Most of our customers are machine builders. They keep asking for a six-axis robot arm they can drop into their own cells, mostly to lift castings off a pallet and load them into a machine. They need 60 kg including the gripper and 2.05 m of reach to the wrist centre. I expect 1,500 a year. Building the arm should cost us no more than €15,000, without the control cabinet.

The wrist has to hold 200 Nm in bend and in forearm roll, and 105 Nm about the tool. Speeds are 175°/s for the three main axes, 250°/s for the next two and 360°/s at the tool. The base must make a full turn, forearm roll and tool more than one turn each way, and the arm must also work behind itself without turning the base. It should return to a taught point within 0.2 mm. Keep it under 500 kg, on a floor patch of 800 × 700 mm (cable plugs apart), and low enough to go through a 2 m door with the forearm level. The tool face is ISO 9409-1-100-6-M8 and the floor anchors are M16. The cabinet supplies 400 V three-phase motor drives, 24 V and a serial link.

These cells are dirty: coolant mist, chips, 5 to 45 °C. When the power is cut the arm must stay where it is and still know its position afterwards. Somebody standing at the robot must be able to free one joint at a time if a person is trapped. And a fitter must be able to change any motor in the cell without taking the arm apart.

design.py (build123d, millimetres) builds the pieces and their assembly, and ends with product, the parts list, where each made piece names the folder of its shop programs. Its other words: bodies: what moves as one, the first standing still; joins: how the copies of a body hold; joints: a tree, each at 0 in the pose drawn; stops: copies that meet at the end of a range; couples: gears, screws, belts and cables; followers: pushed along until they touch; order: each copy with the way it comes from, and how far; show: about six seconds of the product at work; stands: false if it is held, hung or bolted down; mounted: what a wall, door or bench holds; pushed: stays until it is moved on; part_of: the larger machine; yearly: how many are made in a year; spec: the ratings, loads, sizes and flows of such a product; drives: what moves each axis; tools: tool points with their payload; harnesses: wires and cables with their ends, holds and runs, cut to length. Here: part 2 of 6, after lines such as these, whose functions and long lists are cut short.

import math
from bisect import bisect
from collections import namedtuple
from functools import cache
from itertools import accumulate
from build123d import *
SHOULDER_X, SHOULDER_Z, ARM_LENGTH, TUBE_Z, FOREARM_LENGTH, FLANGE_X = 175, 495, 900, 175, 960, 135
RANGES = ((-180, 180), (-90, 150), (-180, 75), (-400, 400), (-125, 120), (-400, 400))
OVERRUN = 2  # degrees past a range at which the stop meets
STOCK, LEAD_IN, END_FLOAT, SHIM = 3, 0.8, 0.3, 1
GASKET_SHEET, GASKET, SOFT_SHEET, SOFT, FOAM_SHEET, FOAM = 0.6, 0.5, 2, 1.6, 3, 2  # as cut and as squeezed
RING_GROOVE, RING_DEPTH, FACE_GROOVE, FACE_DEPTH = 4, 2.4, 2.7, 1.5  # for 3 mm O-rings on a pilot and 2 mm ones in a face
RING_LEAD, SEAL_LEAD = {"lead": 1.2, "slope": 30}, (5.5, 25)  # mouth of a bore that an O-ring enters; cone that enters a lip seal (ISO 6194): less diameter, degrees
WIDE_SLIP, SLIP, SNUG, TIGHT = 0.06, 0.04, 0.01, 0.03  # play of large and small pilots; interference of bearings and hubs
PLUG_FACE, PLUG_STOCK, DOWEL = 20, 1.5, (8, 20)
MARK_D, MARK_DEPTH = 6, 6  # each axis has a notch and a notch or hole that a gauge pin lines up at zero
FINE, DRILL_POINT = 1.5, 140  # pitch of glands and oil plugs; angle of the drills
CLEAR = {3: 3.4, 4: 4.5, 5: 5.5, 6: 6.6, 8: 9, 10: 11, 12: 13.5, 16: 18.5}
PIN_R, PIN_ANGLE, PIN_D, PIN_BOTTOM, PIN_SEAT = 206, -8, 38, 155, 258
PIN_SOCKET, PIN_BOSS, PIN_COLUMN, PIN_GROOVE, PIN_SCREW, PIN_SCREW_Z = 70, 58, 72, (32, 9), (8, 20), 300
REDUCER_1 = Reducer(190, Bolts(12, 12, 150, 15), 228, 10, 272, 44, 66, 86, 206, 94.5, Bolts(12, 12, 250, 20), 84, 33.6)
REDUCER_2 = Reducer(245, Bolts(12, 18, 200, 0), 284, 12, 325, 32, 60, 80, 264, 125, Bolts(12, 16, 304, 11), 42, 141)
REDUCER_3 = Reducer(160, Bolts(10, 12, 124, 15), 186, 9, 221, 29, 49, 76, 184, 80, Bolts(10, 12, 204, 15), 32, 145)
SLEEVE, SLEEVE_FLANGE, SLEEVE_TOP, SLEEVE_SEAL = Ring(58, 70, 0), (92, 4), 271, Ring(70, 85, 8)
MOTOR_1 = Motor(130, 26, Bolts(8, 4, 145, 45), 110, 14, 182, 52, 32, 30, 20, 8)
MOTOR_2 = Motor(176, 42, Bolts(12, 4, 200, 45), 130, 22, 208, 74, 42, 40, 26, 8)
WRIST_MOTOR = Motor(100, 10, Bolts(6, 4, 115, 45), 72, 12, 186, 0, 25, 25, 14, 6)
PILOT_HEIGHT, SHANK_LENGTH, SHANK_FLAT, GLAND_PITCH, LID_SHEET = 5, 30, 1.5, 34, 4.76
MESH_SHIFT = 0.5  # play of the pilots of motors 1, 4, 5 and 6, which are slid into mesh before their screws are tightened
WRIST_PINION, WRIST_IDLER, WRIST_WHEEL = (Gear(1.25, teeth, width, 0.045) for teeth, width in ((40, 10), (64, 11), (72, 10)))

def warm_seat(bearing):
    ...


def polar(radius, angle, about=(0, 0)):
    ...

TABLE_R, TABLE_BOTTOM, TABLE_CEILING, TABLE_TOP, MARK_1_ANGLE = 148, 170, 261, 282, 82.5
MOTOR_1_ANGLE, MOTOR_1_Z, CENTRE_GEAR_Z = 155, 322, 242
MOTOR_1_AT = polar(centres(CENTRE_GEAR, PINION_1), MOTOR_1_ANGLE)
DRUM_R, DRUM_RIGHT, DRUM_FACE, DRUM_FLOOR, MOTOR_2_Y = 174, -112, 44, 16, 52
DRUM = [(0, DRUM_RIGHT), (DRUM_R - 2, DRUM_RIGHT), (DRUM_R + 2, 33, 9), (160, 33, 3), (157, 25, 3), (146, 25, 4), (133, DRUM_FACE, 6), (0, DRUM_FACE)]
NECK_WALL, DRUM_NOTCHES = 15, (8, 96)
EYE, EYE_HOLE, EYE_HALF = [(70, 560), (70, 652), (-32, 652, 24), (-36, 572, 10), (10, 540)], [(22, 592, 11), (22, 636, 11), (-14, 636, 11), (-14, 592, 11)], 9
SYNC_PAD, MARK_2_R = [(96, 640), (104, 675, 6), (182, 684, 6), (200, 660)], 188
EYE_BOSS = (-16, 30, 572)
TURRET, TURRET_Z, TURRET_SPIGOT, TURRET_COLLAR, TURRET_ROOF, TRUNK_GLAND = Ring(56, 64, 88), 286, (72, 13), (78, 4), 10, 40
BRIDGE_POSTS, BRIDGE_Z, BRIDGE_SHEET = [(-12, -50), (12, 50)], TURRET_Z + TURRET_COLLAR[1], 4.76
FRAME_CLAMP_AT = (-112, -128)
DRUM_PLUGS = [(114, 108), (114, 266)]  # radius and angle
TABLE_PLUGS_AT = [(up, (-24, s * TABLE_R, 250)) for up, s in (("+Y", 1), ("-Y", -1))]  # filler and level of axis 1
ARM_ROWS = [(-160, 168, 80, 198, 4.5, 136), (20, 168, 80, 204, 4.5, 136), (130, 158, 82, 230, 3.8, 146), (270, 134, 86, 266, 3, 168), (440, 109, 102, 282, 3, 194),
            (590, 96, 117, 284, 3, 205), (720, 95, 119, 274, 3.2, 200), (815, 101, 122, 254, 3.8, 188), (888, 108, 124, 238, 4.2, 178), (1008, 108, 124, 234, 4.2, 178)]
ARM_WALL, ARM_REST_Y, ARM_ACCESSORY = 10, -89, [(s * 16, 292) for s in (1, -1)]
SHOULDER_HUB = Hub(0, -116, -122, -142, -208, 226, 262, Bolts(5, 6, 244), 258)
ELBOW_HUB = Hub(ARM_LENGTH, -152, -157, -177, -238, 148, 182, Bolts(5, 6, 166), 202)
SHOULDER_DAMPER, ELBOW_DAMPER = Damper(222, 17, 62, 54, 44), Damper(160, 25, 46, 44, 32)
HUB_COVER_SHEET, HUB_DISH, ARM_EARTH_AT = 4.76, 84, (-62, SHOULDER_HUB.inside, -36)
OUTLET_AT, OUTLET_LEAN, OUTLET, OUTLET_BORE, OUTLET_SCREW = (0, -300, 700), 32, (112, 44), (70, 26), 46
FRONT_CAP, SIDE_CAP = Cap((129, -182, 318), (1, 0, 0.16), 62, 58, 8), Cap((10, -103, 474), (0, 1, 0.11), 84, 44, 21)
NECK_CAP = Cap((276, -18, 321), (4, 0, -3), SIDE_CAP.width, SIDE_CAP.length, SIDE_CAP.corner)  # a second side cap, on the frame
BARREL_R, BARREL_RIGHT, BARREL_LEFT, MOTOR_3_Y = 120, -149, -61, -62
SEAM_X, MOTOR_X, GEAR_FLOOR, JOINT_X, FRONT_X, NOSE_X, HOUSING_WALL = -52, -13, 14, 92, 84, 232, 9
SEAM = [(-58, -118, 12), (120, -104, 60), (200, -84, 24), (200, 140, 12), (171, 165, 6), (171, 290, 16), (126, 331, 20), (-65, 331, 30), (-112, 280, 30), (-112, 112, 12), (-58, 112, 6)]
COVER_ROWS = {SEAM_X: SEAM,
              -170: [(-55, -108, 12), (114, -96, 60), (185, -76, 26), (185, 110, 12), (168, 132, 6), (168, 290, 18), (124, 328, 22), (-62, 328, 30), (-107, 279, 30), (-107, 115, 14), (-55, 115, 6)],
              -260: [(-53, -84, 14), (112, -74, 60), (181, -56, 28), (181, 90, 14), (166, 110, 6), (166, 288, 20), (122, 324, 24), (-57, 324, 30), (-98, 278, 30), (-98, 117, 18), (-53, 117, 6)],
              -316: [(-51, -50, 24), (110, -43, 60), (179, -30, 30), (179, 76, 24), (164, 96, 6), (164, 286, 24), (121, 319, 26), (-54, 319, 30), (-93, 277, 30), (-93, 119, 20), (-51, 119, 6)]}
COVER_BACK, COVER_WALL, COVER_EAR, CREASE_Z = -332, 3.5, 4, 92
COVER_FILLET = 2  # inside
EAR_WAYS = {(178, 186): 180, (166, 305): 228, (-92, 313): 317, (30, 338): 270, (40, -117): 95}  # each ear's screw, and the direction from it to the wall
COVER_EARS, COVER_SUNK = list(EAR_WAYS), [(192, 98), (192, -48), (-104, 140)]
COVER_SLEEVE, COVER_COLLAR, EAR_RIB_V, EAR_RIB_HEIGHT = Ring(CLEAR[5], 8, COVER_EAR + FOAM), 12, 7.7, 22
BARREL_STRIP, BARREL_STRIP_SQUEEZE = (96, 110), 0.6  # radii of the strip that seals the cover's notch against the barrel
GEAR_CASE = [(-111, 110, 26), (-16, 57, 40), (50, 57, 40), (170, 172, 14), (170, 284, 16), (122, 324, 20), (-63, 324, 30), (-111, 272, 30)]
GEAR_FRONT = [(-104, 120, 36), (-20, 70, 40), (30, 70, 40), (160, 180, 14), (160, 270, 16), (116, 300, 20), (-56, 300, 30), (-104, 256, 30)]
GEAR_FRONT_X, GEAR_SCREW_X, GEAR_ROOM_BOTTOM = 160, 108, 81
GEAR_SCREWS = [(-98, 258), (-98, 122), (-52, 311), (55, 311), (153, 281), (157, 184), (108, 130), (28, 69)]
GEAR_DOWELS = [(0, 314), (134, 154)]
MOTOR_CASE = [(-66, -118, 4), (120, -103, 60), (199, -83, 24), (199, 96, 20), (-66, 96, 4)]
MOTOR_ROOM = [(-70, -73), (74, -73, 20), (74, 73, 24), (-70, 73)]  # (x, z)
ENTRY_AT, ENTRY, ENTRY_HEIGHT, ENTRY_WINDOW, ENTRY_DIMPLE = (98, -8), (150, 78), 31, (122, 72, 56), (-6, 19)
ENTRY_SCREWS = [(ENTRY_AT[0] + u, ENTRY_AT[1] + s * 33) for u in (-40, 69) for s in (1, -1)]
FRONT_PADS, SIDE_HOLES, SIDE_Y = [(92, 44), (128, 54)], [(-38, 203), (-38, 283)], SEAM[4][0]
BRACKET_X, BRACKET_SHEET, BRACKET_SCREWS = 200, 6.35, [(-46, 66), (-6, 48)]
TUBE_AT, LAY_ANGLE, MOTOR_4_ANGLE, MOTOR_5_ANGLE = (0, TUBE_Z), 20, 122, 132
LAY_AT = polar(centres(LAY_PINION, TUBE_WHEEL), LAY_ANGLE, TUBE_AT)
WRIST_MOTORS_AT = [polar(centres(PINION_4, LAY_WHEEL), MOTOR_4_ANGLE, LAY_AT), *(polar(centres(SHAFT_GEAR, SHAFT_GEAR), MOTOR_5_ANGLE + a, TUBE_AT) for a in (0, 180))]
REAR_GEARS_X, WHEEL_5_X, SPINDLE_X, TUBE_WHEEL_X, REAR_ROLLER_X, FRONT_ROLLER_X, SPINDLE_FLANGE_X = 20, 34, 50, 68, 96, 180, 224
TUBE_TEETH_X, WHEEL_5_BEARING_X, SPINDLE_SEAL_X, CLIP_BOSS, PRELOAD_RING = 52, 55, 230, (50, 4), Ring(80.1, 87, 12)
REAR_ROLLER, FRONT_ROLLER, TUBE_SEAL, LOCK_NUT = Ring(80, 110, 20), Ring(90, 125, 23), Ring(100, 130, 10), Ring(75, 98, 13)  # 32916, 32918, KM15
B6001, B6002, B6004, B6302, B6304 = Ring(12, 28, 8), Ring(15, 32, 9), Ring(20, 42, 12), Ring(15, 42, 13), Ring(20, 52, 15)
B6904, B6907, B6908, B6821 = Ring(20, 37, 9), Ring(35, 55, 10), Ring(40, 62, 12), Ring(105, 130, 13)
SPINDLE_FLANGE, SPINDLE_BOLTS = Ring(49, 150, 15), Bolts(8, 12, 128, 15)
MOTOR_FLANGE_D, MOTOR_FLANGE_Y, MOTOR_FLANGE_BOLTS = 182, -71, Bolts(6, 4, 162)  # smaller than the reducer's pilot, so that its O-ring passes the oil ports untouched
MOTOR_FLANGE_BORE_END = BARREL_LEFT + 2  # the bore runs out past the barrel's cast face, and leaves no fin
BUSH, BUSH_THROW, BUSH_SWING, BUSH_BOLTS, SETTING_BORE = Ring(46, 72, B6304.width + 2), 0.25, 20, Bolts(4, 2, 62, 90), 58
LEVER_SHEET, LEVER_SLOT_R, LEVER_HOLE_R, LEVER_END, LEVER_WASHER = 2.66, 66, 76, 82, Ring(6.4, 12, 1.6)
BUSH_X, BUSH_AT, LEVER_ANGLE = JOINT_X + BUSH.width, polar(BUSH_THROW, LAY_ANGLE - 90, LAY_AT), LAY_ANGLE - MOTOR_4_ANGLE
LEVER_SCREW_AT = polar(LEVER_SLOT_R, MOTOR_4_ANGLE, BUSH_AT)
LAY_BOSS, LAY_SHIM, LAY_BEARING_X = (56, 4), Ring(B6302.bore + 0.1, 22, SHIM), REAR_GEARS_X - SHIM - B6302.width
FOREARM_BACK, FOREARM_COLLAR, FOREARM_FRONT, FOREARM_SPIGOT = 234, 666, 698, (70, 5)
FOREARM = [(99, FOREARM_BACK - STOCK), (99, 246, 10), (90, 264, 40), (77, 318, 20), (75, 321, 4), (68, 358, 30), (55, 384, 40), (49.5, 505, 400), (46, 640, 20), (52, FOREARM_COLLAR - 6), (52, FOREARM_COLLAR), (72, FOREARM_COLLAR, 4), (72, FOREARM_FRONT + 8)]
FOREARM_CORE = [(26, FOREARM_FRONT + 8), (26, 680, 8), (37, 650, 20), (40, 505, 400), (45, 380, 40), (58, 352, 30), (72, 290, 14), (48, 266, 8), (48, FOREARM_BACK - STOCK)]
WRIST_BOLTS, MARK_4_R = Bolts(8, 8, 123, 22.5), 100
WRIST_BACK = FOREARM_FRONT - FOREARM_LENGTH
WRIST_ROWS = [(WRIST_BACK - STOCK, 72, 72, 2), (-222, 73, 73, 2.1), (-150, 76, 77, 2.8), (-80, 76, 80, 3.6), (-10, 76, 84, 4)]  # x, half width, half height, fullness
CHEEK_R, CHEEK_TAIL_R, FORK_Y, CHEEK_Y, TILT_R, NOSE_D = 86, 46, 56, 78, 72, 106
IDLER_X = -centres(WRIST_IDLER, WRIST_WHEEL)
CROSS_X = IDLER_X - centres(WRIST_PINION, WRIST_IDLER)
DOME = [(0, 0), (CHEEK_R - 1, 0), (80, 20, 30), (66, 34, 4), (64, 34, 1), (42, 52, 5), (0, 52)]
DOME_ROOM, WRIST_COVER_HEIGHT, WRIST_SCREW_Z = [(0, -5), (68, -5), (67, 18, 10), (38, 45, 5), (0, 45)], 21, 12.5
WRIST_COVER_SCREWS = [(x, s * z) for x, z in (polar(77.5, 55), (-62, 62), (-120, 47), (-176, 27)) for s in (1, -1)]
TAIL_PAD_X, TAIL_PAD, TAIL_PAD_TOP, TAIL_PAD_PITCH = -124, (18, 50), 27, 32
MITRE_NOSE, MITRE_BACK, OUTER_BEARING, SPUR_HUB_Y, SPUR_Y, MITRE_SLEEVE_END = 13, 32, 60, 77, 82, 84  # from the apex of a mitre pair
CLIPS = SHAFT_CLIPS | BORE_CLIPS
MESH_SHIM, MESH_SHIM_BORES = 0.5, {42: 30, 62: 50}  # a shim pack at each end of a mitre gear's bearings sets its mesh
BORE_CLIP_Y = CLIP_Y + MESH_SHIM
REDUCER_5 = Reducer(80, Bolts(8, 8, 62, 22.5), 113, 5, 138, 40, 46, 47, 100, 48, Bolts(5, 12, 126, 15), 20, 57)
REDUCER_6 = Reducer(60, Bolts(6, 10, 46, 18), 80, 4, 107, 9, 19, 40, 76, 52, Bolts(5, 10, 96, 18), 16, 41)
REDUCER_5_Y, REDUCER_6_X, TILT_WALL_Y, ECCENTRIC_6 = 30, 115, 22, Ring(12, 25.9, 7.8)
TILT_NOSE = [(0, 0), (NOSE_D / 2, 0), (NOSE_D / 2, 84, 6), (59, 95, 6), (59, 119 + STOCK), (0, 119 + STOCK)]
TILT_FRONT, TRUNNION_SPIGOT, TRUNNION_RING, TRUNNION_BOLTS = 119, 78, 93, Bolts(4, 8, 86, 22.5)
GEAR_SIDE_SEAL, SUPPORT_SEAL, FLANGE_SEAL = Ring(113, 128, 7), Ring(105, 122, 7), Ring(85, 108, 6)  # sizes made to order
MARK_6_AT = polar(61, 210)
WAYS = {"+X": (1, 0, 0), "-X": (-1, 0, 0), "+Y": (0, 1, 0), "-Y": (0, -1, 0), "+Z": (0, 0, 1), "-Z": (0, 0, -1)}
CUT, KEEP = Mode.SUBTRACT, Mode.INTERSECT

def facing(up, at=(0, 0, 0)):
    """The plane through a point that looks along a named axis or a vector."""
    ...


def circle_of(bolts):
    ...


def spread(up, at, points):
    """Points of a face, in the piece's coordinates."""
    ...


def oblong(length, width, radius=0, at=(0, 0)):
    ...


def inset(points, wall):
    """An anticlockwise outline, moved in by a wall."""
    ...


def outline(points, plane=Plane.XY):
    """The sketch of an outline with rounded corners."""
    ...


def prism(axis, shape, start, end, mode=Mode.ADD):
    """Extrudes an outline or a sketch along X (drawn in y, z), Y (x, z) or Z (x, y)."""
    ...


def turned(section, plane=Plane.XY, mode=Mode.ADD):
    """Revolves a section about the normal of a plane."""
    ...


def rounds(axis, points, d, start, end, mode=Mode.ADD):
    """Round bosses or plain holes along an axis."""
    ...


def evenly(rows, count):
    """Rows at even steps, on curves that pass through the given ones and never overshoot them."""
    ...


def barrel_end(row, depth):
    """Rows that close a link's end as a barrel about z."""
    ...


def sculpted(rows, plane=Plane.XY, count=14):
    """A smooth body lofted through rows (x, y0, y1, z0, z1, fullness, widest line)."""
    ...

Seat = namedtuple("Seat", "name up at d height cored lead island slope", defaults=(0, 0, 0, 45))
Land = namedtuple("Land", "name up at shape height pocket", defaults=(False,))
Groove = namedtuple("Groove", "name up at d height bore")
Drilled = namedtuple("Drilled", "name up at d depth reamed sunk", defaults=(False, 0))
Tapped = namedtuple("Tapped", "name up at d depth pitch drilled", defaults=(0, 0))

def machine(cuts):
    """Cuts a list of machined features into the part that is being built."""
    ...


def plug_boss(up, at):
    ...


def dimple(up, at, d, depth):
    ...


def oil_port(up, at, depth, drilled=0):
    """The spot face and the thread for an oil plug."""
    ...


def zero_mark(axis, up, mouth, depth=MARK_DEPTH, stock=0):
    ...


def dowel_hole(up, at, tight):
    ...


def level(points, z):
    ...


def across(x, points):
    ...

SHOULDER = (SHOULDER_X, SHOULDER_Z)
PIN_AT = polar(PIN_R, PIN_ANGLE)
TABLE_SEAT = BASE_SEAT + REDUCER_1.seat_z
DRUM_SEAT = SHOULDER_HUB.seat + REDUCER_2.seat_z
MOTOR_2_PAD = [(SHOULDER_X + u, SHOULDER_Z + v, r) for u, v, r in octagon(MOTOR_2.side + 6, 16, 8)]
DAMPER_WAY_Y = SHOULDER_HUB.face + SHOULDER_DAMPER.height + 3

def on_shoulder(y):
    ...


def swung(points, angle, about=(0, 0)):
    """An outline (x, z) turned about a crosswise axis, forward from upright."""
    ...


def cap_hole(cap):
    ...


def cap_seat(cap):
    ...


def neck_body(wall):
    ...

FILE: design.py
@cache
def frame_casting():
    axis_2, damper = facing("+Y", on_shoulder(0)), SHOULDER_DAMPER
    table = [(0, TABLE_BOTTOM), (TABLE_R, TABLE_BOTTOM, 3), (TABLE_R - 1, TABLE_TOP, 14), (0, TABLE_TOP)]
    face, reach = damper.length / 2, SHOULDER_HUB.face + damper.height
    with BuildPart() as neck_room:
        add(neck_body(NECK_WALL))
        rounds("Z", [(0, 0)], 2 * TABLE_R + 4, 0, TABLE_TOP + 2, CUT)
        rounds("Y", [SHOULDER], 2 * DRUM_R + 6, -150, 100, CUT)
        rounds("Z", [PIN_AT], PIN_COLUMN, 0, SHOULDER_Z, CUT)
        prism("Y", oblong(200, 200, at=(240, 240)), -150, reach + 14, CUT)
        prism("X", oblong(60, 40, 18, (-32, 324)), 30, 80)
    with BuildPart() as casting:
        add(neck_body(0))
        prism("Y", swung([(face, DRUM_R + 8, 6), (face, 330), (-90, 330), (-90, DRUM_R + 8)], RANGES[1][1] + OVERRUN + damper.angle, SHOULDER), -150, DAMPER_WAY_Y, CUT)  # seat of the front damper
        turned(table)
        turned(DRUM, axis_2)
        prism("Y", swung([(-face, 160), (-face, 250, 5), (-face - 20, 250, 8), (-face - 56, 150)], RANGES[1][0] - OVERRUN - damper.angle, SHOULDER), DRUM_RIGHT + 1, reach - 6)  # lug for the rear damper
        prism("Y", MOTOR_2_PAD, DRUM_FLOOR, MOTOR_2_Y + STOCK)
        prism("Y", SYNC_PAD, DRUM_RIGHT + 2, -50)
        prism("Y", EYE, -EYE_HALF, EYE_HALF)
        prism("Y", EYE_HOLE, -EYE_HALF, EYE_HALF, CUT)
        rounds("Y", [EYE_BOSS[::2]], 22, 0, EYE_BOSS[1])
        extrude(cap_seat(NECK_CAP), 14, dir=-Vector(NECK_CAP.normal).normalized())
        extrude(outline(cap_hole(NECK_CAP), facing(NECK_CAP.normal, NECK_CAP.at)), 8, both=True, mode=CUT)
        prism("Z", oblong(MOTOR_1.side, MOTOR_1.side, 16, MOTOR_1_AT), MOTOR_1_Z - 26, MOTOR_1_Z + STOCK)
        turned([(0, 226), (36, 226, 8), (42, 286, 8), (60, MOTOR_1_Z - 20), (0, MOTOR_1_Z - 20)], facing("+Z", (*MOTOR_1_AT, 0)))
        prism("Z", oblong(TURRET_COLLAR[0] + 3, 2 * TABLE_R), BRIDGE_Z, MOTOR_1_Z + STOCK, CUT)  # way in for the cable turret
        rounds("Z", BRIDGE_POSTS, 18, TABLE_CEILING, BRIDGE_Z)
        rounds("Z", [(0, 0)], TURRET_COLLAR[0] + 3, TABLE_CEILING, TURRET_Z)
        rounds("Z", [PIN_AT], PIN_BOSS, PIN_SEAT - STOCK, PIN_SEAT + PIN_SOCKET)
        prism("Z", oblong(72, 76, 12, (FRAME_CLAMP_AT[0] + 2, FRAME_CLAMP_AT[1] + 22)), TABLE_TOP - 16, TABLE_TOP + 1)
        for spot in TABLE_PLUGS_AT:
            plug_boss(*spot)
        for angle in DRUM_NOTCHES:
            prism("Y", swung(oblong(26, 30, 9, (0, DRUM_R + 4)), angle, SHOULDER), -8, DRUM_FACE, CUT)
        add(neck_room.part, mode=CUT)
        rounds("Z", [MOTOR_1_AT], 54, CENTRE_GEAR_Z - 3, MOTOR_1_Z + STOCK, CUT)  # room for the pinion
        skirt_r, pilot_r = REDUCER_1.flange_d / 2 + 2, REDUCER_1.case_d / 2 - STOCK
        turned([(0, 160), (skirt_r + 1, 160), (skirt_r, TABLE_SEAT - STOCK), (pilot_r, TABLE_SEAT - STOCK), (pilot_r - 1, TABLE_CEILING, 8), (32, TABLE_CEILING), (32, TURRET_Z - 8), (38, TURRET_Z + 1), (0, TURRET_Z + 1)], mode=CUT)
        skirt_r, pilot_r = REDUCER_2.flange_d / 2 + 2, REDUCER_2.case_d / 2 - STOCK
        turned([(0, -120), (skirt_r + 0.5, -120), (skirt_r, DRUM_SEAT - STOCK), (pilot_r, DRUM_SEAT - STOCK), (pilot_r, 8, 6), (115, DRUM_FLOOR, 20), (MOTOR_2.pilot / 2 - STOCK, DRUM_FLOOR + 10, 4), (MOTOR_2.pilot / 2 - STOCK, 70), (0, 70)], axis_2, CUT)
    return casting.part


DRUM_PLUGS_AT = [(polar(r, a, SHOULDER)[0], DRUM_FACE - 2, polar(r, a, SHOULDER)[1]) for r, a in DRUM_PLUGS]
FRAME_CUTS = [
    Seat("face for reducer 2", "-Y", [on_shoulder(DRUM_SEAT)], REDUCER_2.flange_d + 2, STOCK, cored=REDUCER_2.case_d - 8),
    Seat("pilot of reducer 2", "-Y", [on_shoulder(DRUM_SEAT + 22)], REDUCER_2.case_d + WIDE_SLIP, 22, cored=REDUCER_2.case_d - 8, **RING_LEAD),
    Tapped("reducer 2", "-Y", spread("+Y", on_shoulder(DRUM_SEAT), circle_of(REDUCER_2.case_bolts)), 12, 26),
    Seat("face for motor 2", "+Y", [on_shoulder(MOTOR_2_Y)], 244, STOCK, cored=MOTOR_2.pilot - 8),
    Seat("pilot of motor 2", "+Y", [on_shoulder(MOTOR_2_Y - 8)], MOTOR_2.pilot + SLIP, 8, cored=MOTOR_2.pilot - 8, lead=LEAD_IN),
    Seat("oil plug faces", "+Y", DRUM_PLUGS_AT, 24, STOCK),
    Tapped("motor 2", "+Y", spread("+Y", on_shoulder(MOTOR_2_Y), circle_of(MOTOR_2.bolts)), 12, 21),
    Tapped("oil plugs of axis 2", "+Y", DRUM_PLUGS_AT, 12, 14, FINE, 30),
    Tapped("hole at the eye", "+Y", [EYE_BOSS], 8, 16),
    Seat("face for reducer 1", "-Z", [(0, 0, TABLE_SEAT)], REDUCER_1.flange_d + 2, STOCK, cored=REDUCER_1.case_d - 10),
    Seat("pilot of reducer 1", "-Z", [(0, 0, TABLE_SEAT + 22)], REDUCER_1.case_d + WIDE_SLIP, 22, cored=REDUCER_1.case_d - 10, **RING_LEAD),
    Seat("seal seat", "-Z", [(0, 0, TABLE_CEILING + SLEEVE_SEAL.width)], SLEEVE_SEAL.outside, SLEEVE_SEAL.width, cored=62, lead=LEAD_IN),
    Seat("turret bore", "-Z", [(0, 0, TURRET_Z + 1)], TURRET_SPIGOT[0], TURRET_Z + 1 - TABLE_CEILING - SLEEVE_SEAL.width, cored=62, lead=0.5),
    Seat("stop pin boss", "-Z", [(*PIN_AT, PIN_SEAT)], PIN_BOSS + 2, 52),
    Seat("stop pin socket", "-Z", [(*PIN_AT, PIN_SEAT + PIN_SOCKET)], PIN_D, PIN_SOCKET, lead=LEAD_IN),
    Tapped("reducer 1", "-Z", level(circle_of(REDUCER_1.case_bolts), TABLE_SEAT), 12, 21),
    Tapped("set screw of the stop pin", "-Y", [(PIN_AT[0], DAMPER_WAY_Y, PIN_SCREW_Z)], PIN_SCREW[0], 25),
    zero_mark(1, "-Z", (*polar(TABLE_R, MARK_1_ANGLE), TABLE_BOTTOM), 3 * MARK_DEPTH),
    zero_mark(2, "-Y", (SHOULDER_X, DRUM_RIGHT + 2, SHOULDER_Z + MARK_2_R), 2 * MARK_DEPTH),
    Land("face for motor 1", "+Z", [(*MOTOR_1_AT, MOTOR_1_Z)], oblong(MOTOR_1.side + 2, MOTOR_1.side + 2, 12), STOCK),
    Seat("pilot of motor 1", "+Z", [(*MOTOR_1_AT, MOTOR_1_Z - 6)], MOTOR_1.pilot + MESH_SHIFT, 6, cored=50, lead=LEAD_IN),
    Tapped("motor 1", (0, 0, 1), spread("+Z", (*MOTOR_1_AT, MOTOR_1_Z), circle_of(MOTOR_1.bolts)), 8, 25),
    Tapped("cable bridge", (0, 0, 1), level(BRIDGE_POSTS, BRIDGE_Z), 6, 14),
    Tapped("cable clamp", "+Z", [(*FRAME_CLAMP_AT, TABLE_TOP + 1)], 6, 13),
    *(cut for spot in TABLE_PLUGS_AT for cut in oil_port(*spot, 14, 46)),
]


@cache
def make_frame():
    with BuildPart() as frame:
        add(frame_casting())
        machine(FRAME_CUTS)
    return frame.part


# ======== Lower arm

OUTLET_WAY = (0, -math.sin(math.radians(OUTLET_LEAN)), math.cos(math.radians(OUTLET_LEAN)))
OUTLET_FACE = facing(OUTLET_WAY, OUTLET_AT)


def arm_body(wall):
    rows = [(s, wall - half, half - wall, inner + wall, outer - wall, n, mid) for s, half, inner, outer, n, mid in ARM_ROWS]
    foot, head = (rows[0][0] + wall, *rows[0][1:]), (rows[-1][0] - wall, *rows[-1][1:])
    return sculpted([*barrel_end(foot, foot[2]), *rows[1:-1], *barrel_end(head, -head[2])[::-1]], Plane((0, 0, 0), (0, 0, 1), (0, -1, 0)), 48)


def damper_places(hub, damper):
    """The two dampers of a joint stand on the hub's inner face, on the side toward the middle of the arm."""
    middle = 180 if hub.z else 0
    return [Pos(0, hub.face, hub.z) * Rot(0, middle + s * damper.angle, 0) * facing("+Y", (0, 0, damper.radius)).location for s in (1, -1)]


def hub_relief(hub, damper, clear_r, wall):
    """What is left open beside a hub for the next link: all but the wedge that backs the dampers."""
    back = [(-damper.length / 2 - wall, clear_r + wall), (-damper.length / 2 - wall, hub.relief + 40)]
    side = swung(back, damper.angle)
    wedge = [(*side[0], 4), side[1], (-side[1][0], side[1][1]), (-side[0][0], side[0][1], 4)]
    with BuildPart() as relief:
        turned([(0, hub.face - wall), (hub.relief + wall + 3, hub.face - wall, 3), (hub.relief + wall + 9, -60), (0, -60)], facing("+Y", (0, 0, hub.z)))
        prism("Y", swung(wedge, 180 if hub.z else 0, (0, hub.z)), -200, 0, CUT)
    return relief.part


@cache
def lower_arm_casting():
    joints = [(SHOULDER_HUB, SHOULDER_DAMPER, DRUM_R + 22, REDUCER_2), (ELBOW_HUB, ELBOW_DAMPER, BARREL_R + 6, REDUCER_3)]
    with BuildPart() as room:
        add(arm_body(ARM_WALL))
        prism("Y", oblong(400, ARM_LENGTH), ARM_REST_Y - ARM_WALL, 0, CUT)
        rounds("Y", ARM_ACCESSORY, 14, ARM_REST_Y - ARM_WALL - 6, 0, CUT)
        for hub, damper, clear_r, reducer in joints:
            add(hub_relief(hub, damper, clear_r, ARM_WALL + 2), mode=CUT)
            rounds("Y", [(0, hub.z)], reducer.output_d + 16, hub.inside - STOCK, 0, CUT)
            rounds("Y", [(0, hub.z)], hub.cover_d + 36, -300, hub.cover_y + 20, CUT)
            rounds("Y", [(0, hub.z)], hub.opening, -300, hub.inside - 10)
        extrude(outline(oblong(*OUTLET_BORE, 12), OUTLET_FACE.offset(1)), 130, dir=-OUTLET_FACE.z_dir)
        for cap in (FRONT_CAP, SIDE_CAP):
            extrude(outline(cap_hole(cap), facing(cap.normal, cap.at)), 26, both=True)
    with BuildPart() as casting:
        add(arm_body(0))
        prism("Y", oblong(400, ARM_LENGTH), ARM_REST_Y, 0, CUT)  # flat between the dampers that rests on the machine table
        for hub, damper, clear_r, _ in joints:
            add(hub_relief(hub, damper, clear_r, 0), mode=CUT)
            turned([(0, hub.seat - 5), (HUB_DISH / 2 - 2, hub.seat - 5, 3), (HUB_DISH / 2, hub.face), (0, hub.face)], facing("+Y", (0, 0, hub.z)), CUT)
            rim = -hub.cover_y + STOCK
            turned([(0, rim - 36), (hub.cover_d / 2 + 9, rim - 36), (hub.cover_d / 2 + 5, rim, 4), (0, rim)], facing("-Y", (0, 0, hub.z)))
            turned([(0, rim), (hub.cover_d / 2 + 1, rim), (hub.cover_d / 2 + 20, rim + 50), (0, rim + 50)], facing("-Y", (0, 0, hub.z)), CUT)
        extrude(outline(oblong(*OUTLET, 18), OUTLET_FACE), 115, dir=-OUTLET_FACE.z_dir)
        for cap in (FRONT_CAP, SIDE_CAP):
            extrude(cap_seat(cap), 12, dir=-Vector(cap.normal).normalized())
        add(room.part, mode=CUT)
    return casting.part


def hub_cuts(name, hub, damper, reducer):
    bolts = reducer.output_bolts
    return [
        Seat(name + " pilot", "+Y", [(0, hub.seat, hub.z)], reducer.output_d + WIDE_SLIP, hub.face - hub.seat, cored=HUB_DISH - 4, lead=LEAD_IN),
        Tapped(name + " dampers", "+Y", [tuple(at.position) for at in damper_places(hub, damper)], 6, 15),
        Seat(name + " cover face", "-Y", [(0, hub.cover_y, hub.z)], hub.cover_d + 1, STOCK, cored=hub.opening - 2),
        Seat(name + " face under the screws", "-Y", [(0, hub.inside, hub.z)], bolts.circle + 22, STOCK, cored=bolts.circle - 26, island=bolts.circle - 22),
        Tapped(name + " cover", "-Y", spread("-Y", (0, hub.cover_y, hub.z), circle_of(hub.cover_bolts)), 5, 12),
        Drilled(name + " screws", "+Y", spread("+Y", (0, hub.seat, hub.z), circle_of(bolts)), CLEAR[bolts.size], hub.seat - hub.inside + STOCK + 1),
    ]


ARM_ACCESSORY_AT = [(x, ARM_REST_Y - PLUG_STOCK, z) for x, z in ARM_ACCESSORY]
LOWER_ARM_CUTS = [
    *hub_cuts("shoulder", SHOULDER_HUB, SHOULDER_DAMPER, REDUCER_2),
    *hub_cuts("elbow", ELBOW_HUB, ELBOW_DAMPER, REDUCER_3),
    Tapped("outlet plate", OUTLET_WAY, spread(OUTLET_WAY, OUTLET_AT, [(-OUTLET_SCREW, 0), (OUTLET_SCREW, 0)]), 5, 12),
    Seat("earth face", "-Y", [ARM_EARTH_AT], 56, STOCK),
    Tapped("earth screw", "-Y", [ARM_EARTH_AT], 4, 10),
    Seat("accessory faces", "+Y", ARM_ACCESSORY_AT, 22, PLUG_STOCK),
    Tapped("accessory holes", "+Y", ARM_ACCESSORY_AT, 6, 8),
    zero_mark(2, "+Y", (0, SHOULDER_HUB.face, MARK_2_R)),
    zero_mark(3, "+Y", (0, ELBOW_HUB.face, ARM_LENGTH - BARREL_R)),
]


@cache
def make_lower_arm():
    with BuildPart() as arm:
        add(lower_arm_casting())
        machine(LOWER_ARM_CUTS)
    return arm.part


# ======== Arm housing, gear cover and rear cover

BARREL_SEAT, REAR_FACE_X = ELBOW_HUB.seat + REDUCER_3.seat_z, SEAM_X + FOAM
HOUSING_PLUGS_AT = [*(("-X", (-117, -78, s * 45)) for s in (1, -1)), ("+Z", (50, 100, 329))]


def gear_opening():
    """The sketch of the room behind the gear cover, between the bosses of its screws."""
    with BuildSketch() as opening:
        add(outline(inset(GEAR_CASE, HOUSING_WALL)))
        Rectangle(400, 2 * GEAR_ROOM_BOTTOM, mode=CUT)
        with Locations(*GEAR_SCREWS, *GEAR_DOWELS):
            Circle(11, mode=CUT)
    return opening.sketch


def on_tube(x):
    return x, 0, TUBE_Z


def lofted(rows, mode=Mode.ADD, ruled=True):
    """Lofts outlines (y, z) that stand at places along x."""
    loft([outline(points, Plane.YZ.offset(x)) for x, points in rows], ruled=ruled, mode=mode)

@cache
def arm_housing_casting():
    damper = ELBOW_DAMPER
    reach = damper.radius + damper.width / 2
    lower = swung([(-damper.length / 2, 100), (-damper.length / 2, reach, 3)], 180 - RANGES[2][1] - OVERRUN - damper.angle)
    upper = swung([(damper.length / 2, reach, 3), (damper.length / 2, 100)], 180 - RANGES[2][0] + OVERRUN + damper.angle)
    with BuildPart() as gear_room:
        prism("X", gear_opening(), GEAR_FLOOR, JOINT_X + 10)
        rounds("Y", [(0, 0)], 2 * BARREL_R - 8, BARREL_RIGHT, BARREL_LEFT - 8, CUT)
        rounds("Y", [(0, 0)], REDUCER_3.case_d + 2 * HOUSING_WALL, BARREL_RIGHT, BARREL_LEFT + HOUSING_WALL, CUT)
        rounds("X", [TUBE_AT], CLIP_BOSS[0], GEAR_FLOOR, GEAR_FLOOR + CLIP_BOSS[1] + 1, CUT)
        rounds("X", [LAY_AT], LAY_BOSS[0], GEAR_FLOOR, GEAR_FLOOR + LAY_BOSS[1] + STOCK, CUT)
    with BuildPart() as motor_bay:
        prism("X", inset(SEAM, HOUSING_WALL), SEAM_X - 10, -7)
        for at in WRIST_MOTORS_AT:
            prism("X", oblong(WRIST_MOTOR.side + 1, WRIST_MOTOR.side + 1, 10, at), MOTOR_X - STOCK, 0, CUT)
        rounds("X", WRIST_MOTORS_AT[:1], SETTING_BORE, SEAM_X, GEAR_FLOOR + 1)
        rounds("X", WRIST_MOTORS_AT[1:], WRIST_MOTOR.pilot - 2 * STOCK, SEAM_X, GEAR_FLOOR + 1)
        prism("Y", MOTOR_ROOM, BARREL_LEFT, 190)
        rounds("X", COVER_SUNK, 16, SEAM_X - 10, SEAM_X + 24, CUT)
        rounds("Y", SIDE_HOLES, 16, SIDE_Y - 18, SIDE_Y, CUT)
        rounds("Y", [(0, 0)], MOTOR_FLANGE_D - 2 * STOCK, BARREL_RIGHT, BARREL_LEFT)
        rounds("Y", [(0, 0)], REDUCER_3.flange_d + 4, BARREL_RIGHT, BARREL_SEAT - STOCK)
        prism("X", oblong(*ENTRY_WINDOW[1:], 12, (ENTRY_WINDOW[0], ENTRY_AT[1])), 60, FRONT_X + 10)
    with BuildPart() as blend:  # from the barrel to the front wall: it roofs the bore of the motor flange, behind the cables
        roof_r, roof_y = MOTOR_FLANGE_D / 2 + STOCK, BARREL_LEFT + HOUSING_WALL
        turned([(0, BARREL_LEFT), (roof_r + HOUSING_WALL, BARREL_LEFT), (roof_r, roof_y, 6), (0, roof_y)], facing("+Y"))
        split(bisect_by=Plane.YZ)
    with BuildPart() as casting:
        lofted([(SEAM_X - STOCK, SEAM), (-4, SEAM), (4, inset(SEAM, 4))])
        lofted([(-10, [(y, z + 6 * (z > 250), r) for y, z, r in GEAR_CASE]), (JOINT_X + STOCK, GEAR_CASE)])
        lofted([(-30, MOTOR_CASE), (FRONT_X - 14, MOTOR_CASE), (FRONT_X, [(y - 12 * (y > 150), z - math.copysign(8, z), r) for y, z, r in MOTOR_CASE])])
        turned([(0, BARREL_RIGHT), (BARREL_R - 1, BARREL_RIGHT, 2), (BARREL_R, BARREL_LEFT, 5), (0, BARREL_LEFT)], facing("+Y"))
        add(blend.part)
        prism("Y", lower + upper, BARREL_RIGHT + 1, ELBOW_HUB.face + damper.height)  # the lug meets each damper over its whole width
        prism("X", oblong(10, 208, at=(BARREL_LEFT + 3, 0)), REAR_FACE_X, 0)  # closes the wall against the barrel
        for at in FRONT_PADS:
            lofted([(FRONT_X - 1, oblong(26, 14, 6, at)), (FRONT_X + 4, oblong(21, 9, 3.5, at))])
        for y, z in COVER_EARS:
            turned([(0, -STOCK), (9, -STOCK), (9, 20, 6), (0, 26)], facing("+X", (SEAM_X, y, z)))
        for spot in HOUSING_PLUGS_AT:
            plug_boss(*spot)
        add(gear_room.part, mode=CUT)
        add(motor_bay.part, mode=CUT)
    return casting.part


ARM_HOUSING_CUTS = [
    Land("rear cover face", "-X", [(REAR_FACE_X, 74, 110)], oblong(268, 480, 10), STOCK + FOAM),
    Land("rear cover face over the barrel", "-X", [(REAR_FACE_X, -82, 222)], oblong(72, 224, 10), STOCK + FOAM),
    Land("motor faces", "-X", across(MOTOR_X, WRIST_MOTORS_AT), oblong(WRIST_MOTOR.side + 4, WRIST_MOTOR.side + 4, 10), STOCK),
    Seat("pilot of motor 4", "-X", across(MOTOR_X + PILOT_HEIGHT + 1, WRIST_MOTORS_AT[:1]), WRIST_MOTOR.pilot + MESH_SHIFT, PILOT_HEIGHT + 1, cored=SETTING_BORE - 2, lead=LEAD_IN),
    Seat("pilots of motors 5 and 6", "-X", across(GEAR_FLOOR + 1, WRIST_MOTORS_AT[1:]), WRIST_MOTOR.pilot + MESH_SHIFT, GEAR_FLOOR + 1 - MOTOR_X, cored=WRIST_MOTOR.pilot - 8, lead=LEAD_IN),
    Tapped("wrist motors", "-X", [p for at in across(MOTOR_X, WRIST_MOTORS_AT) for p in spread("-X", at, circle_of(WRIST_MOTOR.bolts))], 6, 12, drilled=13.6),
    Tapped("rear cover", "-X", across(REAR_FACE_X, COVER_EARS + COVER_SUNK), 5, 12),
    # The gear cover carries the forearm: it is bolted on metal to metal, with anaerobic flange sealant.
    Land("gear cover face", "+X", [(JOINT_X, 0, 0)], inset(GEAR_CASE, -1), STOCK),
    Seat("boss of wheel 6", "+X", [on_tube(GEAR_FLOOR + CLIP_BOSS[1])], CLIP_BOSS[0] + 2, 1),
    Seat("bearing of wheel 6", "+X", [on_tube(GEAR_FLOOR - B6904.width)], B6904.outside, B6904.width + CLIP_BOSS[1], lead=0.5),
    Groove("circlip of wheel 6", "+X", [on_tube(GEAR_FLOOR)], CLIPS[B6904.outside].groove, CLIPS[B6904.outside].slot, B6904.outside),
    Seat("room behind the inner ring", "+X", [on_tube(GEAR_FLOOR - B6904.width - 1)], 28, 1),
    Seat("boss of the layshaft", "+X", [(GEAR_FLOOR + LAY_BOSS[1], *LAY_AT)], LAY_BOSS[0] + 4, STOCK),
    Seat("layshaft bearing", "+X", [(LAY_BEARING_X - END_FLOAT, *LAY_AT)], B6302.outside, GEAR_FLOOR + LAY_BOSS[1] - LAY_BEARING_X + END_FLOAT, lead=0.5),
    Seat("room behind its inner ring", "+X", [(LAY_BEARING_X - END_FLOAT - 1, *LAY_AT)], 30, 1),
    Tapped("gear cover", "+X", across(JOINT_X, GEAR_SCREWS), 8, 16),
    dowel_hole("+X", across(JOINT_X, GEAR_DOWELS), True),
    Tapped("entry cover", "+X", across(FRONT_X, ENTRY_SCREWS), 5, 14),
    Seat("face for reducer 3", "-Y", [(0, BARREL_SEAT, 0)], REDUCER_3.flange_d + 2, STOCK, cored=MOTOR_FLANGE_D - 8),
    Seat("pilot of reducer 3", "-Y", [(0, MOTOR_FLANGE_Y, 0)], REDUCER_3.case_d + WIDE_SLIP, MOTOR_FLANGE_Y - BARREL_SEAT, cored=MOTOR_FLANGE_D - 8, **RING_LEAD),
    Seat("motor flange", "-Y", [(0, MOTOR_FLANGE_BORE_END, 0)], MOTOR_FLANGE_D + 0.2, MOTOR_FLANGE_BORE_END - MOTOR_FLANGE_Y, cored=MOTOR_FLANGE_D - 8, **RING_LEAD),
    zero_mark(3, "-Y", (0, BARREL_RIGHT, -BARREL_R), 2 * MARK_DEPTH),
    Tapped("reducer 3", "-Y", spread("+Y", (0, BARREL_SEAT, 0), circle_of(REDUCER_3.case_bolts)), 10, 23),
    Tapped("accessory holes", (0, 1, 0), [(x, SIDE_Y, z) for x, z in SIDE_HOLES], 8, 10),
    *(cut for spot in HOUSING_PLUGS_AT for cut in oil_port(*spot, 19, 42)),
]


@cache
def make_arm_housing():
    with BuildPart() as housing:
        add(arm_housing_casting())
        machine(ARM_HOUSING_CUTS)
    return housing.part


SEAL_X = FRONT_ROLLER_X + FRONT_ROLLER.width
ACCESSORY_AT = [(134, y, 318) for y in (5, 95)]
GEAR_DRAIN_AT = (GEAR_FRONT_X - PLUG_STOCK, 122, 172)


@cache
def gear_cover_casting():
    axis_4, back = facing("+X", on_tube(0)), JOINT_X - STOCK
    with BuildPart() as room:
        lofted([(back - 1, inset(GEAR_CASE, HOUSING_WALL)), (GEAR_FRONT_X - 12, inset(GEAR_FRONT, HOUSING_WALL))])
        turned([(0, 120), (94, 120), (91, 198, 6), (0, 198)], axis_4)
        turned([(0, 80), (66, 80), (73, 200), (0, 200)], axis_4, CUT)
        rounds("X", GEAR_SCREWS, 36, 80, 200, CUT)
        rounds("X", GEAR_DOWELS, 22, 80, 200, CUT)
        turned([(0, 80), (45, 80), (44, 112), (35, 126), (35, 200), (0, 200)], facing("+X", (0, *BUSH_AT)), CUT)
        prism("X", swung(oblong(LEVER_SLOT_R, 18, 8, (LEVER_SLOT_R / 2 + 9, 0)), -MOTOR_4_ANGLE, BUSH_AT), 80, 200, CUT)
    with BuildPart() as casting:
        lofted([(back, GEAR_CASE), (GEAR_SCREW_X, GEAR_CASE), (GEAR_FRONT_X - 5, inset(GEAR_FRONT, -4)), (GEAR_FRONT_X, GEAR_FRONT)])
        turned([(0, 130), (107, 130), (105, 180, 60), (100, NOSE_X + STOCK), (0, NOSE_X + STOCK)], axis_4)
        prism("X", [(-58, 58, 8), (4, 36, 8), (16, 84), (-58, 100)], BRACKET_X - 16, BRACKET_X)
        for at in ACCESSORY_AT:
            turned([(0, -30), (13, -30), (12, 0, 2), (0, 0)], facing("+Z", at))
        add(room.part, mode=CUT)
        for y, z in GEAR_SCREWS:
            out = math.degrees(math.atan2(z - TUBE_Z - 15, y - 30))
            prism("X", swung([(-10, -10, 9), (50, -24), (50, 24), (-10, 10, 9)], -out, (y, z)), GEAR_SCREW_X + 2, NOSE_X + 5, CUT)
        turned([(0, 80), (50, 80), (50, FRONT_ROLLER_X + STOCK), (59, FRONT_ROLLER_X + STOCK), (59, SEAL_X + TUBE_SEAL.width), (82, SEAL_X + TUBE_SEAL.width, 3), (84, 240), (0, 240)], axis_4, CUT)
    return casting.part


GEAR_COVER_CUTS = [
    Land("joint face", "-X", [(JOINT_X, 30, 190)], oblong(300, 288, 10), STOCK),
    Seat("rear roller bearing", "-X", [on_tube(REAR_ROLLER_X + REAR_ROLLER.width)], warm_seat(REAR_ROLLER), REAR_ROLLER_X + REAR_ROLLER.width - JOINT_X, cored=98, lead=LEAD_IN),
    Seat("eccentric bush", "-X", [(BUSH_X, *BUSH_AT)], BUSH.outside, BUSH.width, lead=0.5),
    Tapped("setting lever", "-X", [(JOINT_X, *LEVER_SCREW_AT)], 6, 14),
    dowel_hole("-X", across(JOINT_X, GEAR_DOWELS), False),
    Drilled("screws", "-X", across(JOINT_X, GEAR_SCREWS), CLEAR[8], GEAR_SCREW_X - JOINT_X + STOCK),
    Seat("nose", "+X", [on_tube(NOSE_X)], 220, STOCK, cored=140),
    Seat("seal seat", "+X", [on_tube(SEAL_X)], TUBE_SEAL.outside, TUBE_SEAL.width, cored=116, lead=LEAD_IN),
    Seat("front roller bearing", "+X", [on_tube(FRONT_ROLLER_X)], warm_seat(FRONT_ROLLER), FRONT_ROLLER.width, cored=98, lead=LEAD_IN),
    Seat("room behind the front cone", "+X", [on_tube(FRONT_ROLLER_X - 3)], FRONT_ROLLER.outside - 12, 3, cored=98),
    Seat("screw faces", "+X", across(GEAR_SCREW_X, GEAR_SCREWS), 19.5, STOCK),
    Tapped("cable bracket", "+X", across(BRACKET_X, BRACKET_SCREWS), 6, 12),
    *oil_port("+X", GEAR_DRAIN_AT, 16),
    zero_mark(4, "+X", (NOSE_X, -MARK_4_R, TUBE_Z)),
    Tapped("accessory holes", (0, 0, 1), ACCESSORY_AT, 8, 12),
]


@cache
def make_gear_cover():
    with BuildPart() as cover:
        add(gear_cover_casting())
        machine(GEAR_COVER_CUTS)
    return cover.part


@cache
def rear_cover_body(wall):
    """The outside of the rear cover, or with a wall the room in it."""
    rows = [(x, inset(points, wall)) for x, points in COVER_ROWS.items()]
    last, edge = min(COVER_ROWS), min(COVER_ROWS) - COVER_BACK - wall
    rows += [(last - edge * math.sin(math.radians(a)), inset(COVER_ROWS[last], wall + edge * (1 - math.cos(math.radians(a))))) for a in (25, 50, 75)]
    smooth = evenly([(x, *(v for corner in points for v in corner)) for x, points in rows], 24)
    with BuildPart() as body:
        lofted([(row[0], list(zip(row[1::3], row[2::3], row[3::3]))) for row in smooth], ruled=False)
        prism("Y", [(COVER_BACK - 10, CREASE_Z - 36 - 1.5 * wall), (COVER_BACK + 22 + 1.3 * wall, CREASE_Z, 5 + wall), (COVER_BACK - 10, CREASE_Z + 36 + 1.5 * wall)], -150, 250, CUT)
        if wall:
            fillet(body.edges(Select.NEW), COVER_FILLET)
        for y, z in COVER_SUNK:
            middle, end = (y + math.copysign(13, y), z), -220 if y > 0 else COVER_BACK - 5
            lofted([(SEAM_X - COVER_EAR + 2 * wall, oblong(40 + 2 * wall, 15 + 2 * wall, 6 + wall, middle)), (end, oblong(46 + 2 * wall, 22 + 2 * wall, 8 + wall, middle))], CUT)
    return body.part


def rear_cover_ears():
    """Each ear runs into the wall at its full width, and two ribs brace it."""
    with BuildPart() as ear:
        drafted([(-9.5, -9.5, 9), (13, -9.5, 2.5), (13, 9.5, 2.5), (-9.5, 9.5, 9)], 0, COVER_EAR, 0.3)
        for v in (-EAR_RIB_V, EAR_RIB_V):
            loft([outline(oblong(15, 2.4, at=(3.5, v)), Plane.XY.offset(COVER_EAR)), outline(oblong(2, 1.8, at=(11.5, v)), Plane.XY.offset(EAR_RIB_HEIGHT))], ruled=True)
    with BuildPart() as ears:
        add([facing("-X", (SEAM_X, *at)).location * Rot(0, 0, -angle) * ear.part for at, angle in EAR_WAYS.items()])
    return ears.part


def rear_cover_openings():
    with BuildPart() as openings:
        for y, z in COVER_EARS + COVER_SUNK:
            turned([(0, 0), (COVER_SLEEVE.outside / 2 + 0.6, 0), (COVER_SLEEVE.outside / 2 + 0.4, COVER_EAR), (0, COVER_EAR)], facing("-X", (SEAM_X, y, z)))
        prism("Y", [(SEAM_X, -72), (SEAM_X, 72), (-69, 68, 4), (-69, -68, 4)], -62, -50)  # notch round motor 3
    return openings.part


@cache
def make_rear_cover():
    with BuildPart() as cover:
        add(rear_cover_body(0))
        add(rear_cover_ears())
        add(rear_cover_body(COVER_WALL), mode=CUT)
        add(rear_cover_openings(), mode=CUT)
    return cover.part


def rear_gasket_sketch():
    """The rim of the rear cover with its ears, open where motor 3 passes."""
    with BuildSketch() as gasket:
        add(outline(SEAM))
        add(outline(inset(SEAM, HOUSING_WALL), Plane.XY), mode=CUT)
        with Locations(*COVER_EARS):
            Circle(9)
        with Locations(*((y - math.copysign(1, y), z) for y, z in COVER_SUNK)):
            Circle(8)
        with Locations((BARREL_LEFT, 0)):
            Rectangle(40, 146, mode=CUT)
    return gasket.sketch


@cache
def make_barrel_strip():
    """A rubber wedge that follows the draft of the rear cover's side, and whose ends press on the housing's rear face; x and y are the housing's x and -z."""
    (_, near), (back, far) = ((x, points[0][0] - BARREL_LEFT + BARREL_STRIP_SQUEEZE) for x, points in list(COVER_ROWS.items())[:2])
    (inner, outer), front = BARREL_STRIP, REAR_FACE_X + BARREL_STRIP_SQUEEZE
    with BuildPart() as strip:
        turned([(inner, 0), (outer, 0), (outer - 1, far), (inner + 1, far)])
        prism("Y", [(front, 0), (front - 0.2, near), (back, far), (back, 0)], -BARREL_R, BARREL_R, KEEP)
    return strip.part


# ======== Forearm and wrist

@cache
def forearm_casting():
    with BuildPart() as casting:
        turned(FOREARM + FOREARM_CORE)
    return casting.part


FOREARM_CUTS = [
    Seat("back face", "-Z", [(0, 0, FOREARM_BACK)], 204, STOCK, cored=94),
    Seat("spindle pilot", "-Z", [(0, 0, SPINDLE_FLANGE_X + SPINDLE_FLANGE.width)], SPINDLE_FLANGE.outside + WIDE_SLIP, SPINDLE_FLANGE_X + SPINDLE_FLANGE.width - FOREARM_BACK, cored=94, lead=LEAD_IN),
    Tapped("spindle screws", "-Z", level(circle_of(SPINDLE_BOLTS), SPINDLE_FLANGE_X + SPINDLE_FLANGE.width), 8, 18),
    Seat("spigot end", "+Z", [(0, 0, FOREARM_FRONT + FOREARM_SPIGOT[1])], 150, STOCK, cored=50),
    Seat("wrist face and spigot", "+Z", [(0, 0, FOREARM_FRONT)], 150, FOREARM_SPIGOT[1], cored=50, island=FOREARM_SPIGOT[0] - SLIP),
    Drilled("wrist screws", "+Z", level(circle_of(WRIST_BOLTS), FOREARM_FRONT), CLEAR[8], FOREARM_FRONT - FOREARM_COLLAR + 1),
    dowel_hole("+Z", [(0, WRIST_BOLTS.circle / 2, FOREARM_FRONT)], True),
    zero_mark(4, "-Z", (-MARK_4_R, 0, FOREARM_BACK)),
]


@cache
def make_forearm():
    with BuildPart() as forearm:
        add(forearm_casting())
        machine(FOREARM_CUTS)
    return forearm.part


def pear(front_r, tail_r):
    """The sketch of a cheek: a circle on axis 5 and one on the cross shaft, joined by tangents."""
    angle = math.degrees(math.acos((tail_r - front_r) / -CROSS_X))
    with BuildSketch() as cheek:
        with BuildLine():
            nose = ThreePointArc(polar(front_r, -angle), (front_r, 0), polar(front_r, angle))
            tail = ThreePointArc(polar(tail_r, angle, (CROSS_X, 0)), (CROSS_X - tail_r, 0), polar(tail_r, -angle, (CROSS_X, 0)))
            Line(nose @ 1, tail @ 0)
            Line(tail @ 1, nose @ 0)
        make_face()
    return cheek.sketch


WRIST_PLUGS_AT = [(up, (-172, 0, s * 73)) for up, s in (("+Z", 1), ("-Z", -1))]
WRIST_PAD_AT = (-226, 76, 16)
WRIST_NOTCH, WRIST_NOTCH_X, WRIST_DIMPLE = oblong(40, 40, 6, (67, 54)), (-226, -200), ((-1, 5, -4.5), (-167, 59, -58))


@cache
def wrist_housing_casting():
    swing = -RANGES[4][0] + OVERRUN
    with BuildPart() as casting:
        add(sculpted([(x, -w, w, -h, h, n, 0) for x, w, h, n in WRIST_ROWS]))
        prism("Y", pear(CHEEK_R, CHEEK_TAIL_R), -CHEEK_Y - STOCK, CHEEK_Y + STOCK)
        prism("Y", oblong(36, 30, 5, WRIST_PAD_AT[::2]), 50, WRIST_PAD_AT[1])
        prism("X", WRIST_NOTCH, *WRIST_NOTCH_X, CUT)
        dimple(*WRIST_DIMPLE, 14, 4)
        prism("Y", [(0, 0), polar(160, swing), (160, 160), (160, -160), polar(160, -swing)], -FORK_Y, FORK_Y, CUT)
        rounds("Y", [(0, 0)], 2 * TILT_R + 6, -FORK_Y, FORK_Y, CUT)
        for s in (1, -1):  # room for the nose and the flange at the ends of their swing
            x, z = polar(1, s * swing)
            turned([(0, 0), (FORK_Y - 0.5, 0), (FORK_Y - 0.5, 80), (66, 98, 8), (66, 153, 14), (0, 153)], facing((x, 0, z)), CUT)
        for up, at in WRIST_PLUGS_AT:
            turned([(0, PLUG_STOCK), (12, PLUG_STOCK), (13, 10), (0, 10)], facing(up, at), CUT)
        turned([(0, -28), (33, -28, 8), (33, 28, 4), (0, 28)], facing("+Y", (CROSS_X, 0, 0)), CUT)  # room for the mitre gears
        rounds("Y", [(CROSS_X, 0)], B6908.outside - 10, 0, 100, CUT)
        rounds("Y", [(CROSS_X, 0)], B6004.outside - 10, -100, 0, CUT)
        rounds("X", [(0, 0)], B6908.outside - 10, WRIST_BACK - 10, CROSS_X, CUT)
        rounds("Y", [(0, 0)], REDUCER_5.case_d - 2 * STOCK, -100, 100, CUT)
    return casting.part


def cartridge_cuts(name, up, bearing, top):
    """The bore for a mitre gear's two bearings, with its shoulder and its circlip groove."""
    def out(distance):
        return [tuple(Vector(CROSS_X, 0, 0) + Vector(WAYS[up]) * distance)]
    return [Seat(name + " bearings", up, out(MITRE_BACK - MESH_SHIM), bearing.outside, top - MITRE_BACK + MESH_SHIM, cored=bearing.outside - 12, lead=0.5),
            Seat(name + " shoulder", up, out(14), bearing.outside - 3, MITRE_BACK - MESH_SHIM - 14, cored=bearing.outside - 12),
            Groove(name + " circlip", up, out(BORE_CLIP_Y), CLIPS[bearing.outside].groove, CLIPS[bearing.outside].slot, bearing.outside)]


REDUCER_5_SEAT = REDUCER_5_Y + REDUCER_5.flange_z
WRIST_HOUSING_CUTS = [
    *(cut for s, up in ((1, "+Y"), (-1, "-Y")) for cut in (
        Land("cover face", up, [(-55, s * CHEEK_Y, 0)], oblong(292, 184, 10), STOCK),
        Tapped("cover screws", up, [(x, s * CHEEK_Y, z) for x, z in WRIST_COVER_SCREWS], 5, 14),
        Drilled("idler pin", up, [(IDLER_X, s * CHEEK_Y, 0)], 12, 16, reamed=True))),
    Seat("flange of reducer 5", "+Y", [(0, REDUCER_5_SEAT, 0)], REDUCER_5.flange_d + 1, CHEEK_Y - REDUCER_5_SEAT, cored=104),
    Seat("pilot of reducer 5", "+Y", [(0, FORK_Y - 1, 0)], REDUCER_5.case_d + SLIP, REDUCER_5_SEAT - FORK_Y + 1, cored=104, **RING_LEAD),
    Tapped("reducer 5", "+Y", spread("+Y", (0, REDUCER_5_SEAT, 0), circle_of(REDUCER_5.case_bolts)), 5, 9.4, drilled=10.8),
    *cartridge_cuts("cross shaft 5", "+Y", B6908, CHEEK_Y),
    Seat("support bearing", "-Y", [(0, B6821.width + END_FLOAT - CHEEK_Y, 0)], B6821.outside, B6821.width + END_FLOAT, cored=104, lead=0.5),
    Seat("support seal", "-Y", [(0, 1 - FORK_Y, 0)], SUPPORT_SEAL.outside, CHEEK_Y - B6821.width - END_FLOAT - FORK_Y + 1, cored=104, lead=0.5),
    *cartridge_cuts("cross shaft 6", "-Y", B6004, CHEEK_Y),
    Seat("back face", "-X", [(WRIST_BACK, 0, 0)], 150, STOCK, cored=50),
    Seat("forearm pilot", "-X", [(WRIST_BACK + 6, 0, 0)], FOREARM_SPIGOT[0], 6, cored=50, lead=LEAD_IN),
    *cartridge_cuts("drive shaft", "-X", B6908, CROSS_X - WRIST_BACK - 6),
    Tapped("forearm screws", "-X", spread("+X", (WRIST_BACK, 0, 0), circle_of(WRIST_BOLTS)), 8, 20),
    dowel_hole("-X", [(WRIST_BACK, 0, WRIST_BOLTS.circle / 2)], False),
    zero_mark(5, "-Y", (CHEEK_R, -CHEEK_Y, 0), CHEEK_Y - FORK_Y + 1),
    *(cut for spot in WRIST_PLUGS_AT for cut in oil_port(*spot, 14, 52)),
    Tapped("swivel fitting", "+Y", [WRIST_PAD_AT], 6, 14),
]


@cache
def make_wrist_housing():
    with BuildPart() as housing:
        add(wrist_housing_casting())
        machine(WRIST_HOUSING_CUTS)
    return housing.part


@cache
def wrist_cover_casting():
    with BuildPart() as casting:
        loft([Plane.XY.offset(z) * pear(CHEEK_R - a, CHEEK_TAIL_R - b) for z, a, b in ((-STOCK, 0, 0), (6, 0.5, 0.5), (16, 9, 5), (WRIST_COVER_HEIGHT, 18, 12))], ruled=True)
        turned(DOME)
        drafted(oblong(*TAIL_PAD, 7, (TAIL_PAD_X, 0)), WRIST_COVER_HEIGHT - 1, TAIL_PAD_TOP, 2)
        loft([Plane.XY.offset(z) * pear(62 - a, 31 - a) for z, a in ((-5, 0), (WRIST_COVER_HEIGHT - 5, 2))], mode=CUT)
        turned(DOME_ROOM, mode=CUT)
    return casting.part


WRIST_COVER_CUTS = [
    Land("joint face", "-Z", [(-55, 0, 0)], oblong(292, 184, 10), STOCK),
    Seat("room for the reducer's screws", "-Z", [(0, 0, 4)], REDUCER_5.flange_d + 2, 4, cored=120),
    Seat("room for the idler", "-Z", [(IDLER_X, 0, WRIST_COVER_HEIGHT - 4.5)], WRIST_IDLER.module * (WRIST_IDLER.teeth + 2) + 6, WRIST_COVER_HEIGHT - 4.5),
    Drilled("screws", "-Z", level(WRIST_COVER_SCREWS, 0), CLEAR[5], WRIST_SCREW_Z + 2),
    Seat("screw faces", "+Z", level(WRIST_COVER_SCREWS, WRIST_SCREW_Z), 12, 18),
    Tapped("accessory holes", "+Z", [(TAIL_PAD_X, s * TAIL_PAD_PITCH / 2, TAIL_PAD_TOP) for s in (1, -1)], 4, 5, drilled=6.2),
]


@cache
def make_wrist_cover():
    with BuildPart() as cover:
        add(wrist_cover_casting())
        machine(WRIST_COVER_CUTS)
    return cover.part


TILT_Y = FORK_Y - 2
REDUCER_6_SEAT = REDUCER_6_X - REDUCER_6.seat_z
TILT_CORES = [  # with their prints
    ("+Y", [(0, -90), (TRUNNION_SPIGOT / 2 - STOCK, -90), (TRUNNION_SPIGOT / 2 - STOCK, -36, 3), (58, -36, 8), (58, TILT_WALL_Y - STOCK, 8), (0, TILT_WALL_Y - STOCK)]),
    ("+Y", [(0, 36), (55, 36, 3), (55, 90), (0, 90)]),
    ("+X", [(0, 40), (19, 40), (19, 65), (37, 65), (37, REDUCER_6_SEAT + STOCK), (51, REDUCER_6_SEAT + STOCK), (51, 150), (0, 150)])]


@cache
def tilt_housing_casting():
    with BuildPart() as casting:
        turned([(0, -TILT_Y - STOCK), (TILT_R, -TILT_Y - STOCK), (TILT_R, TILT_Y + STOCK), (0, TILT_Y + STOCK)], Plane((0, 0, 0), (-1, 0, 0), (0, 1, 0)))
        turned(TILT_NOSE, facing("+X"))
        for way, section in TILT_CORES:
            turned(section, facing(way), CUT)
    return casting.part


TILT_HOUSING_CUTS = [
    Seat("gear side", "+Y", [(0, TILT_Y, 0)], 2 * TILT_R + 4, STOCK, cored=108),
    Seat("seal seat", "+Y", [(0, TILT_Y - GEAR_SIDE_SEAL.width, 0)], GEAR_SIDE_SEAL.outside, GEAR_SIDE_SEAL.width, cored=108, lead=0.5),
    Seat("room for reducer 5", "+Y", [(0, REDUCER_5_Y + 3, 0)], REDUCER_5.case_d + 3, 15),
    Seat("pilot of reducer 5", "+Y", [(0, REDUCER_5_Y, 0)], REDUCER_5.output_d + SLIP, 6),
    Drilled("reducer 5", "+Y", spread("+Y", (0, REDUCER_5_Y, 0), circle_of(REDUCER_5.output_bolts)), CLEAR[8], 12),
    Seat("support side", "-Y", [(0, -TILT_Y, 0)], 2 * TILT_R + 4, STOCK, cored=70),
    Seat("trunnion pilot", "-Y", [(0, -35, 0)], TRUNNION_SPIGOT, TILT_Y - 35, cored=70, lead=0.5),
    Seat("face under the screws", "-Y", [(0, TILT_WALL_Y, 0)], TRUNNION_SPIGOT - 1, STOCK),
    Seat("O-ring groove", "-Y", [(0, FACE_DEPTH - TILT_Y, 0)], TRUNNION_RING + 5, FACE_DEPTH, cored=TRUNNION_RING, island=TRUNNION_RING + 5 - 2 * FACE_GROOVE),
    Tapped("trunnion", "-Y", spread("-Y", (0, -TILT_Y, 0), circle_of(TRUNNION_BOLTS)), TRUNNION_BOLTS.size, 12),
    Seat("nose", "+X", [(TILT_FRONT, 0, 0)], 124, STOCK, cored=100),
    Seat("flange of reducer 6", "+X", [(REDUCER_6_SEAT, 0, 0)], FLANGE_SEAL.outside, TILT_FRONT - REDUCER_6_SEAT, cored=72, lead=0.5),
    Seat("pilot of reducer 6", "+X", [(62, 0, 0)], REDUCER_6.case_d + SLIP, REDUCER_6_SEAT - 62, cored=36, **RING_LEAD),
    Seat("way for the mitre gear", "+X", [(36, 0, 0)], 42, 26, cored=0),
    Tapped("reducer 6", "+X", spread("-X", (REDUCER_6_SEAT, 0, 0), circle_of(REDUCER_6.case_bolts)), 5, 10),
    zero_mark(5, "-Y", (CHEEK_R, -TILT_Y, 0), stock=STOCK),
    zero_mark(6, "+X", (TILT_FRONT, *MARK_6_AT)),
]


@cache
def make_tilt_housing():
    with BuildPart() as housing:
        add(tilt_housing_casting())
        machine(TILT_HOUSING_CUTS)
    return housing.part


# ======== Gear teeth

def half_tooth(teeth, module, radius, thinner):
    """Half the angle that a 20 degree involute tooth spans at a radius."""
    pitch_r, pressure = module * teeth / 2, math.radians(20)
    rolled = math.acos(min(1, pitch_r * math.cos(pressure) / radius))
    return math.degrees((math.pi * module / 2 - thinner) / (2 * pitch_r) + math.tan(pressure) - pressure - math.tan(rolled) + rolled)
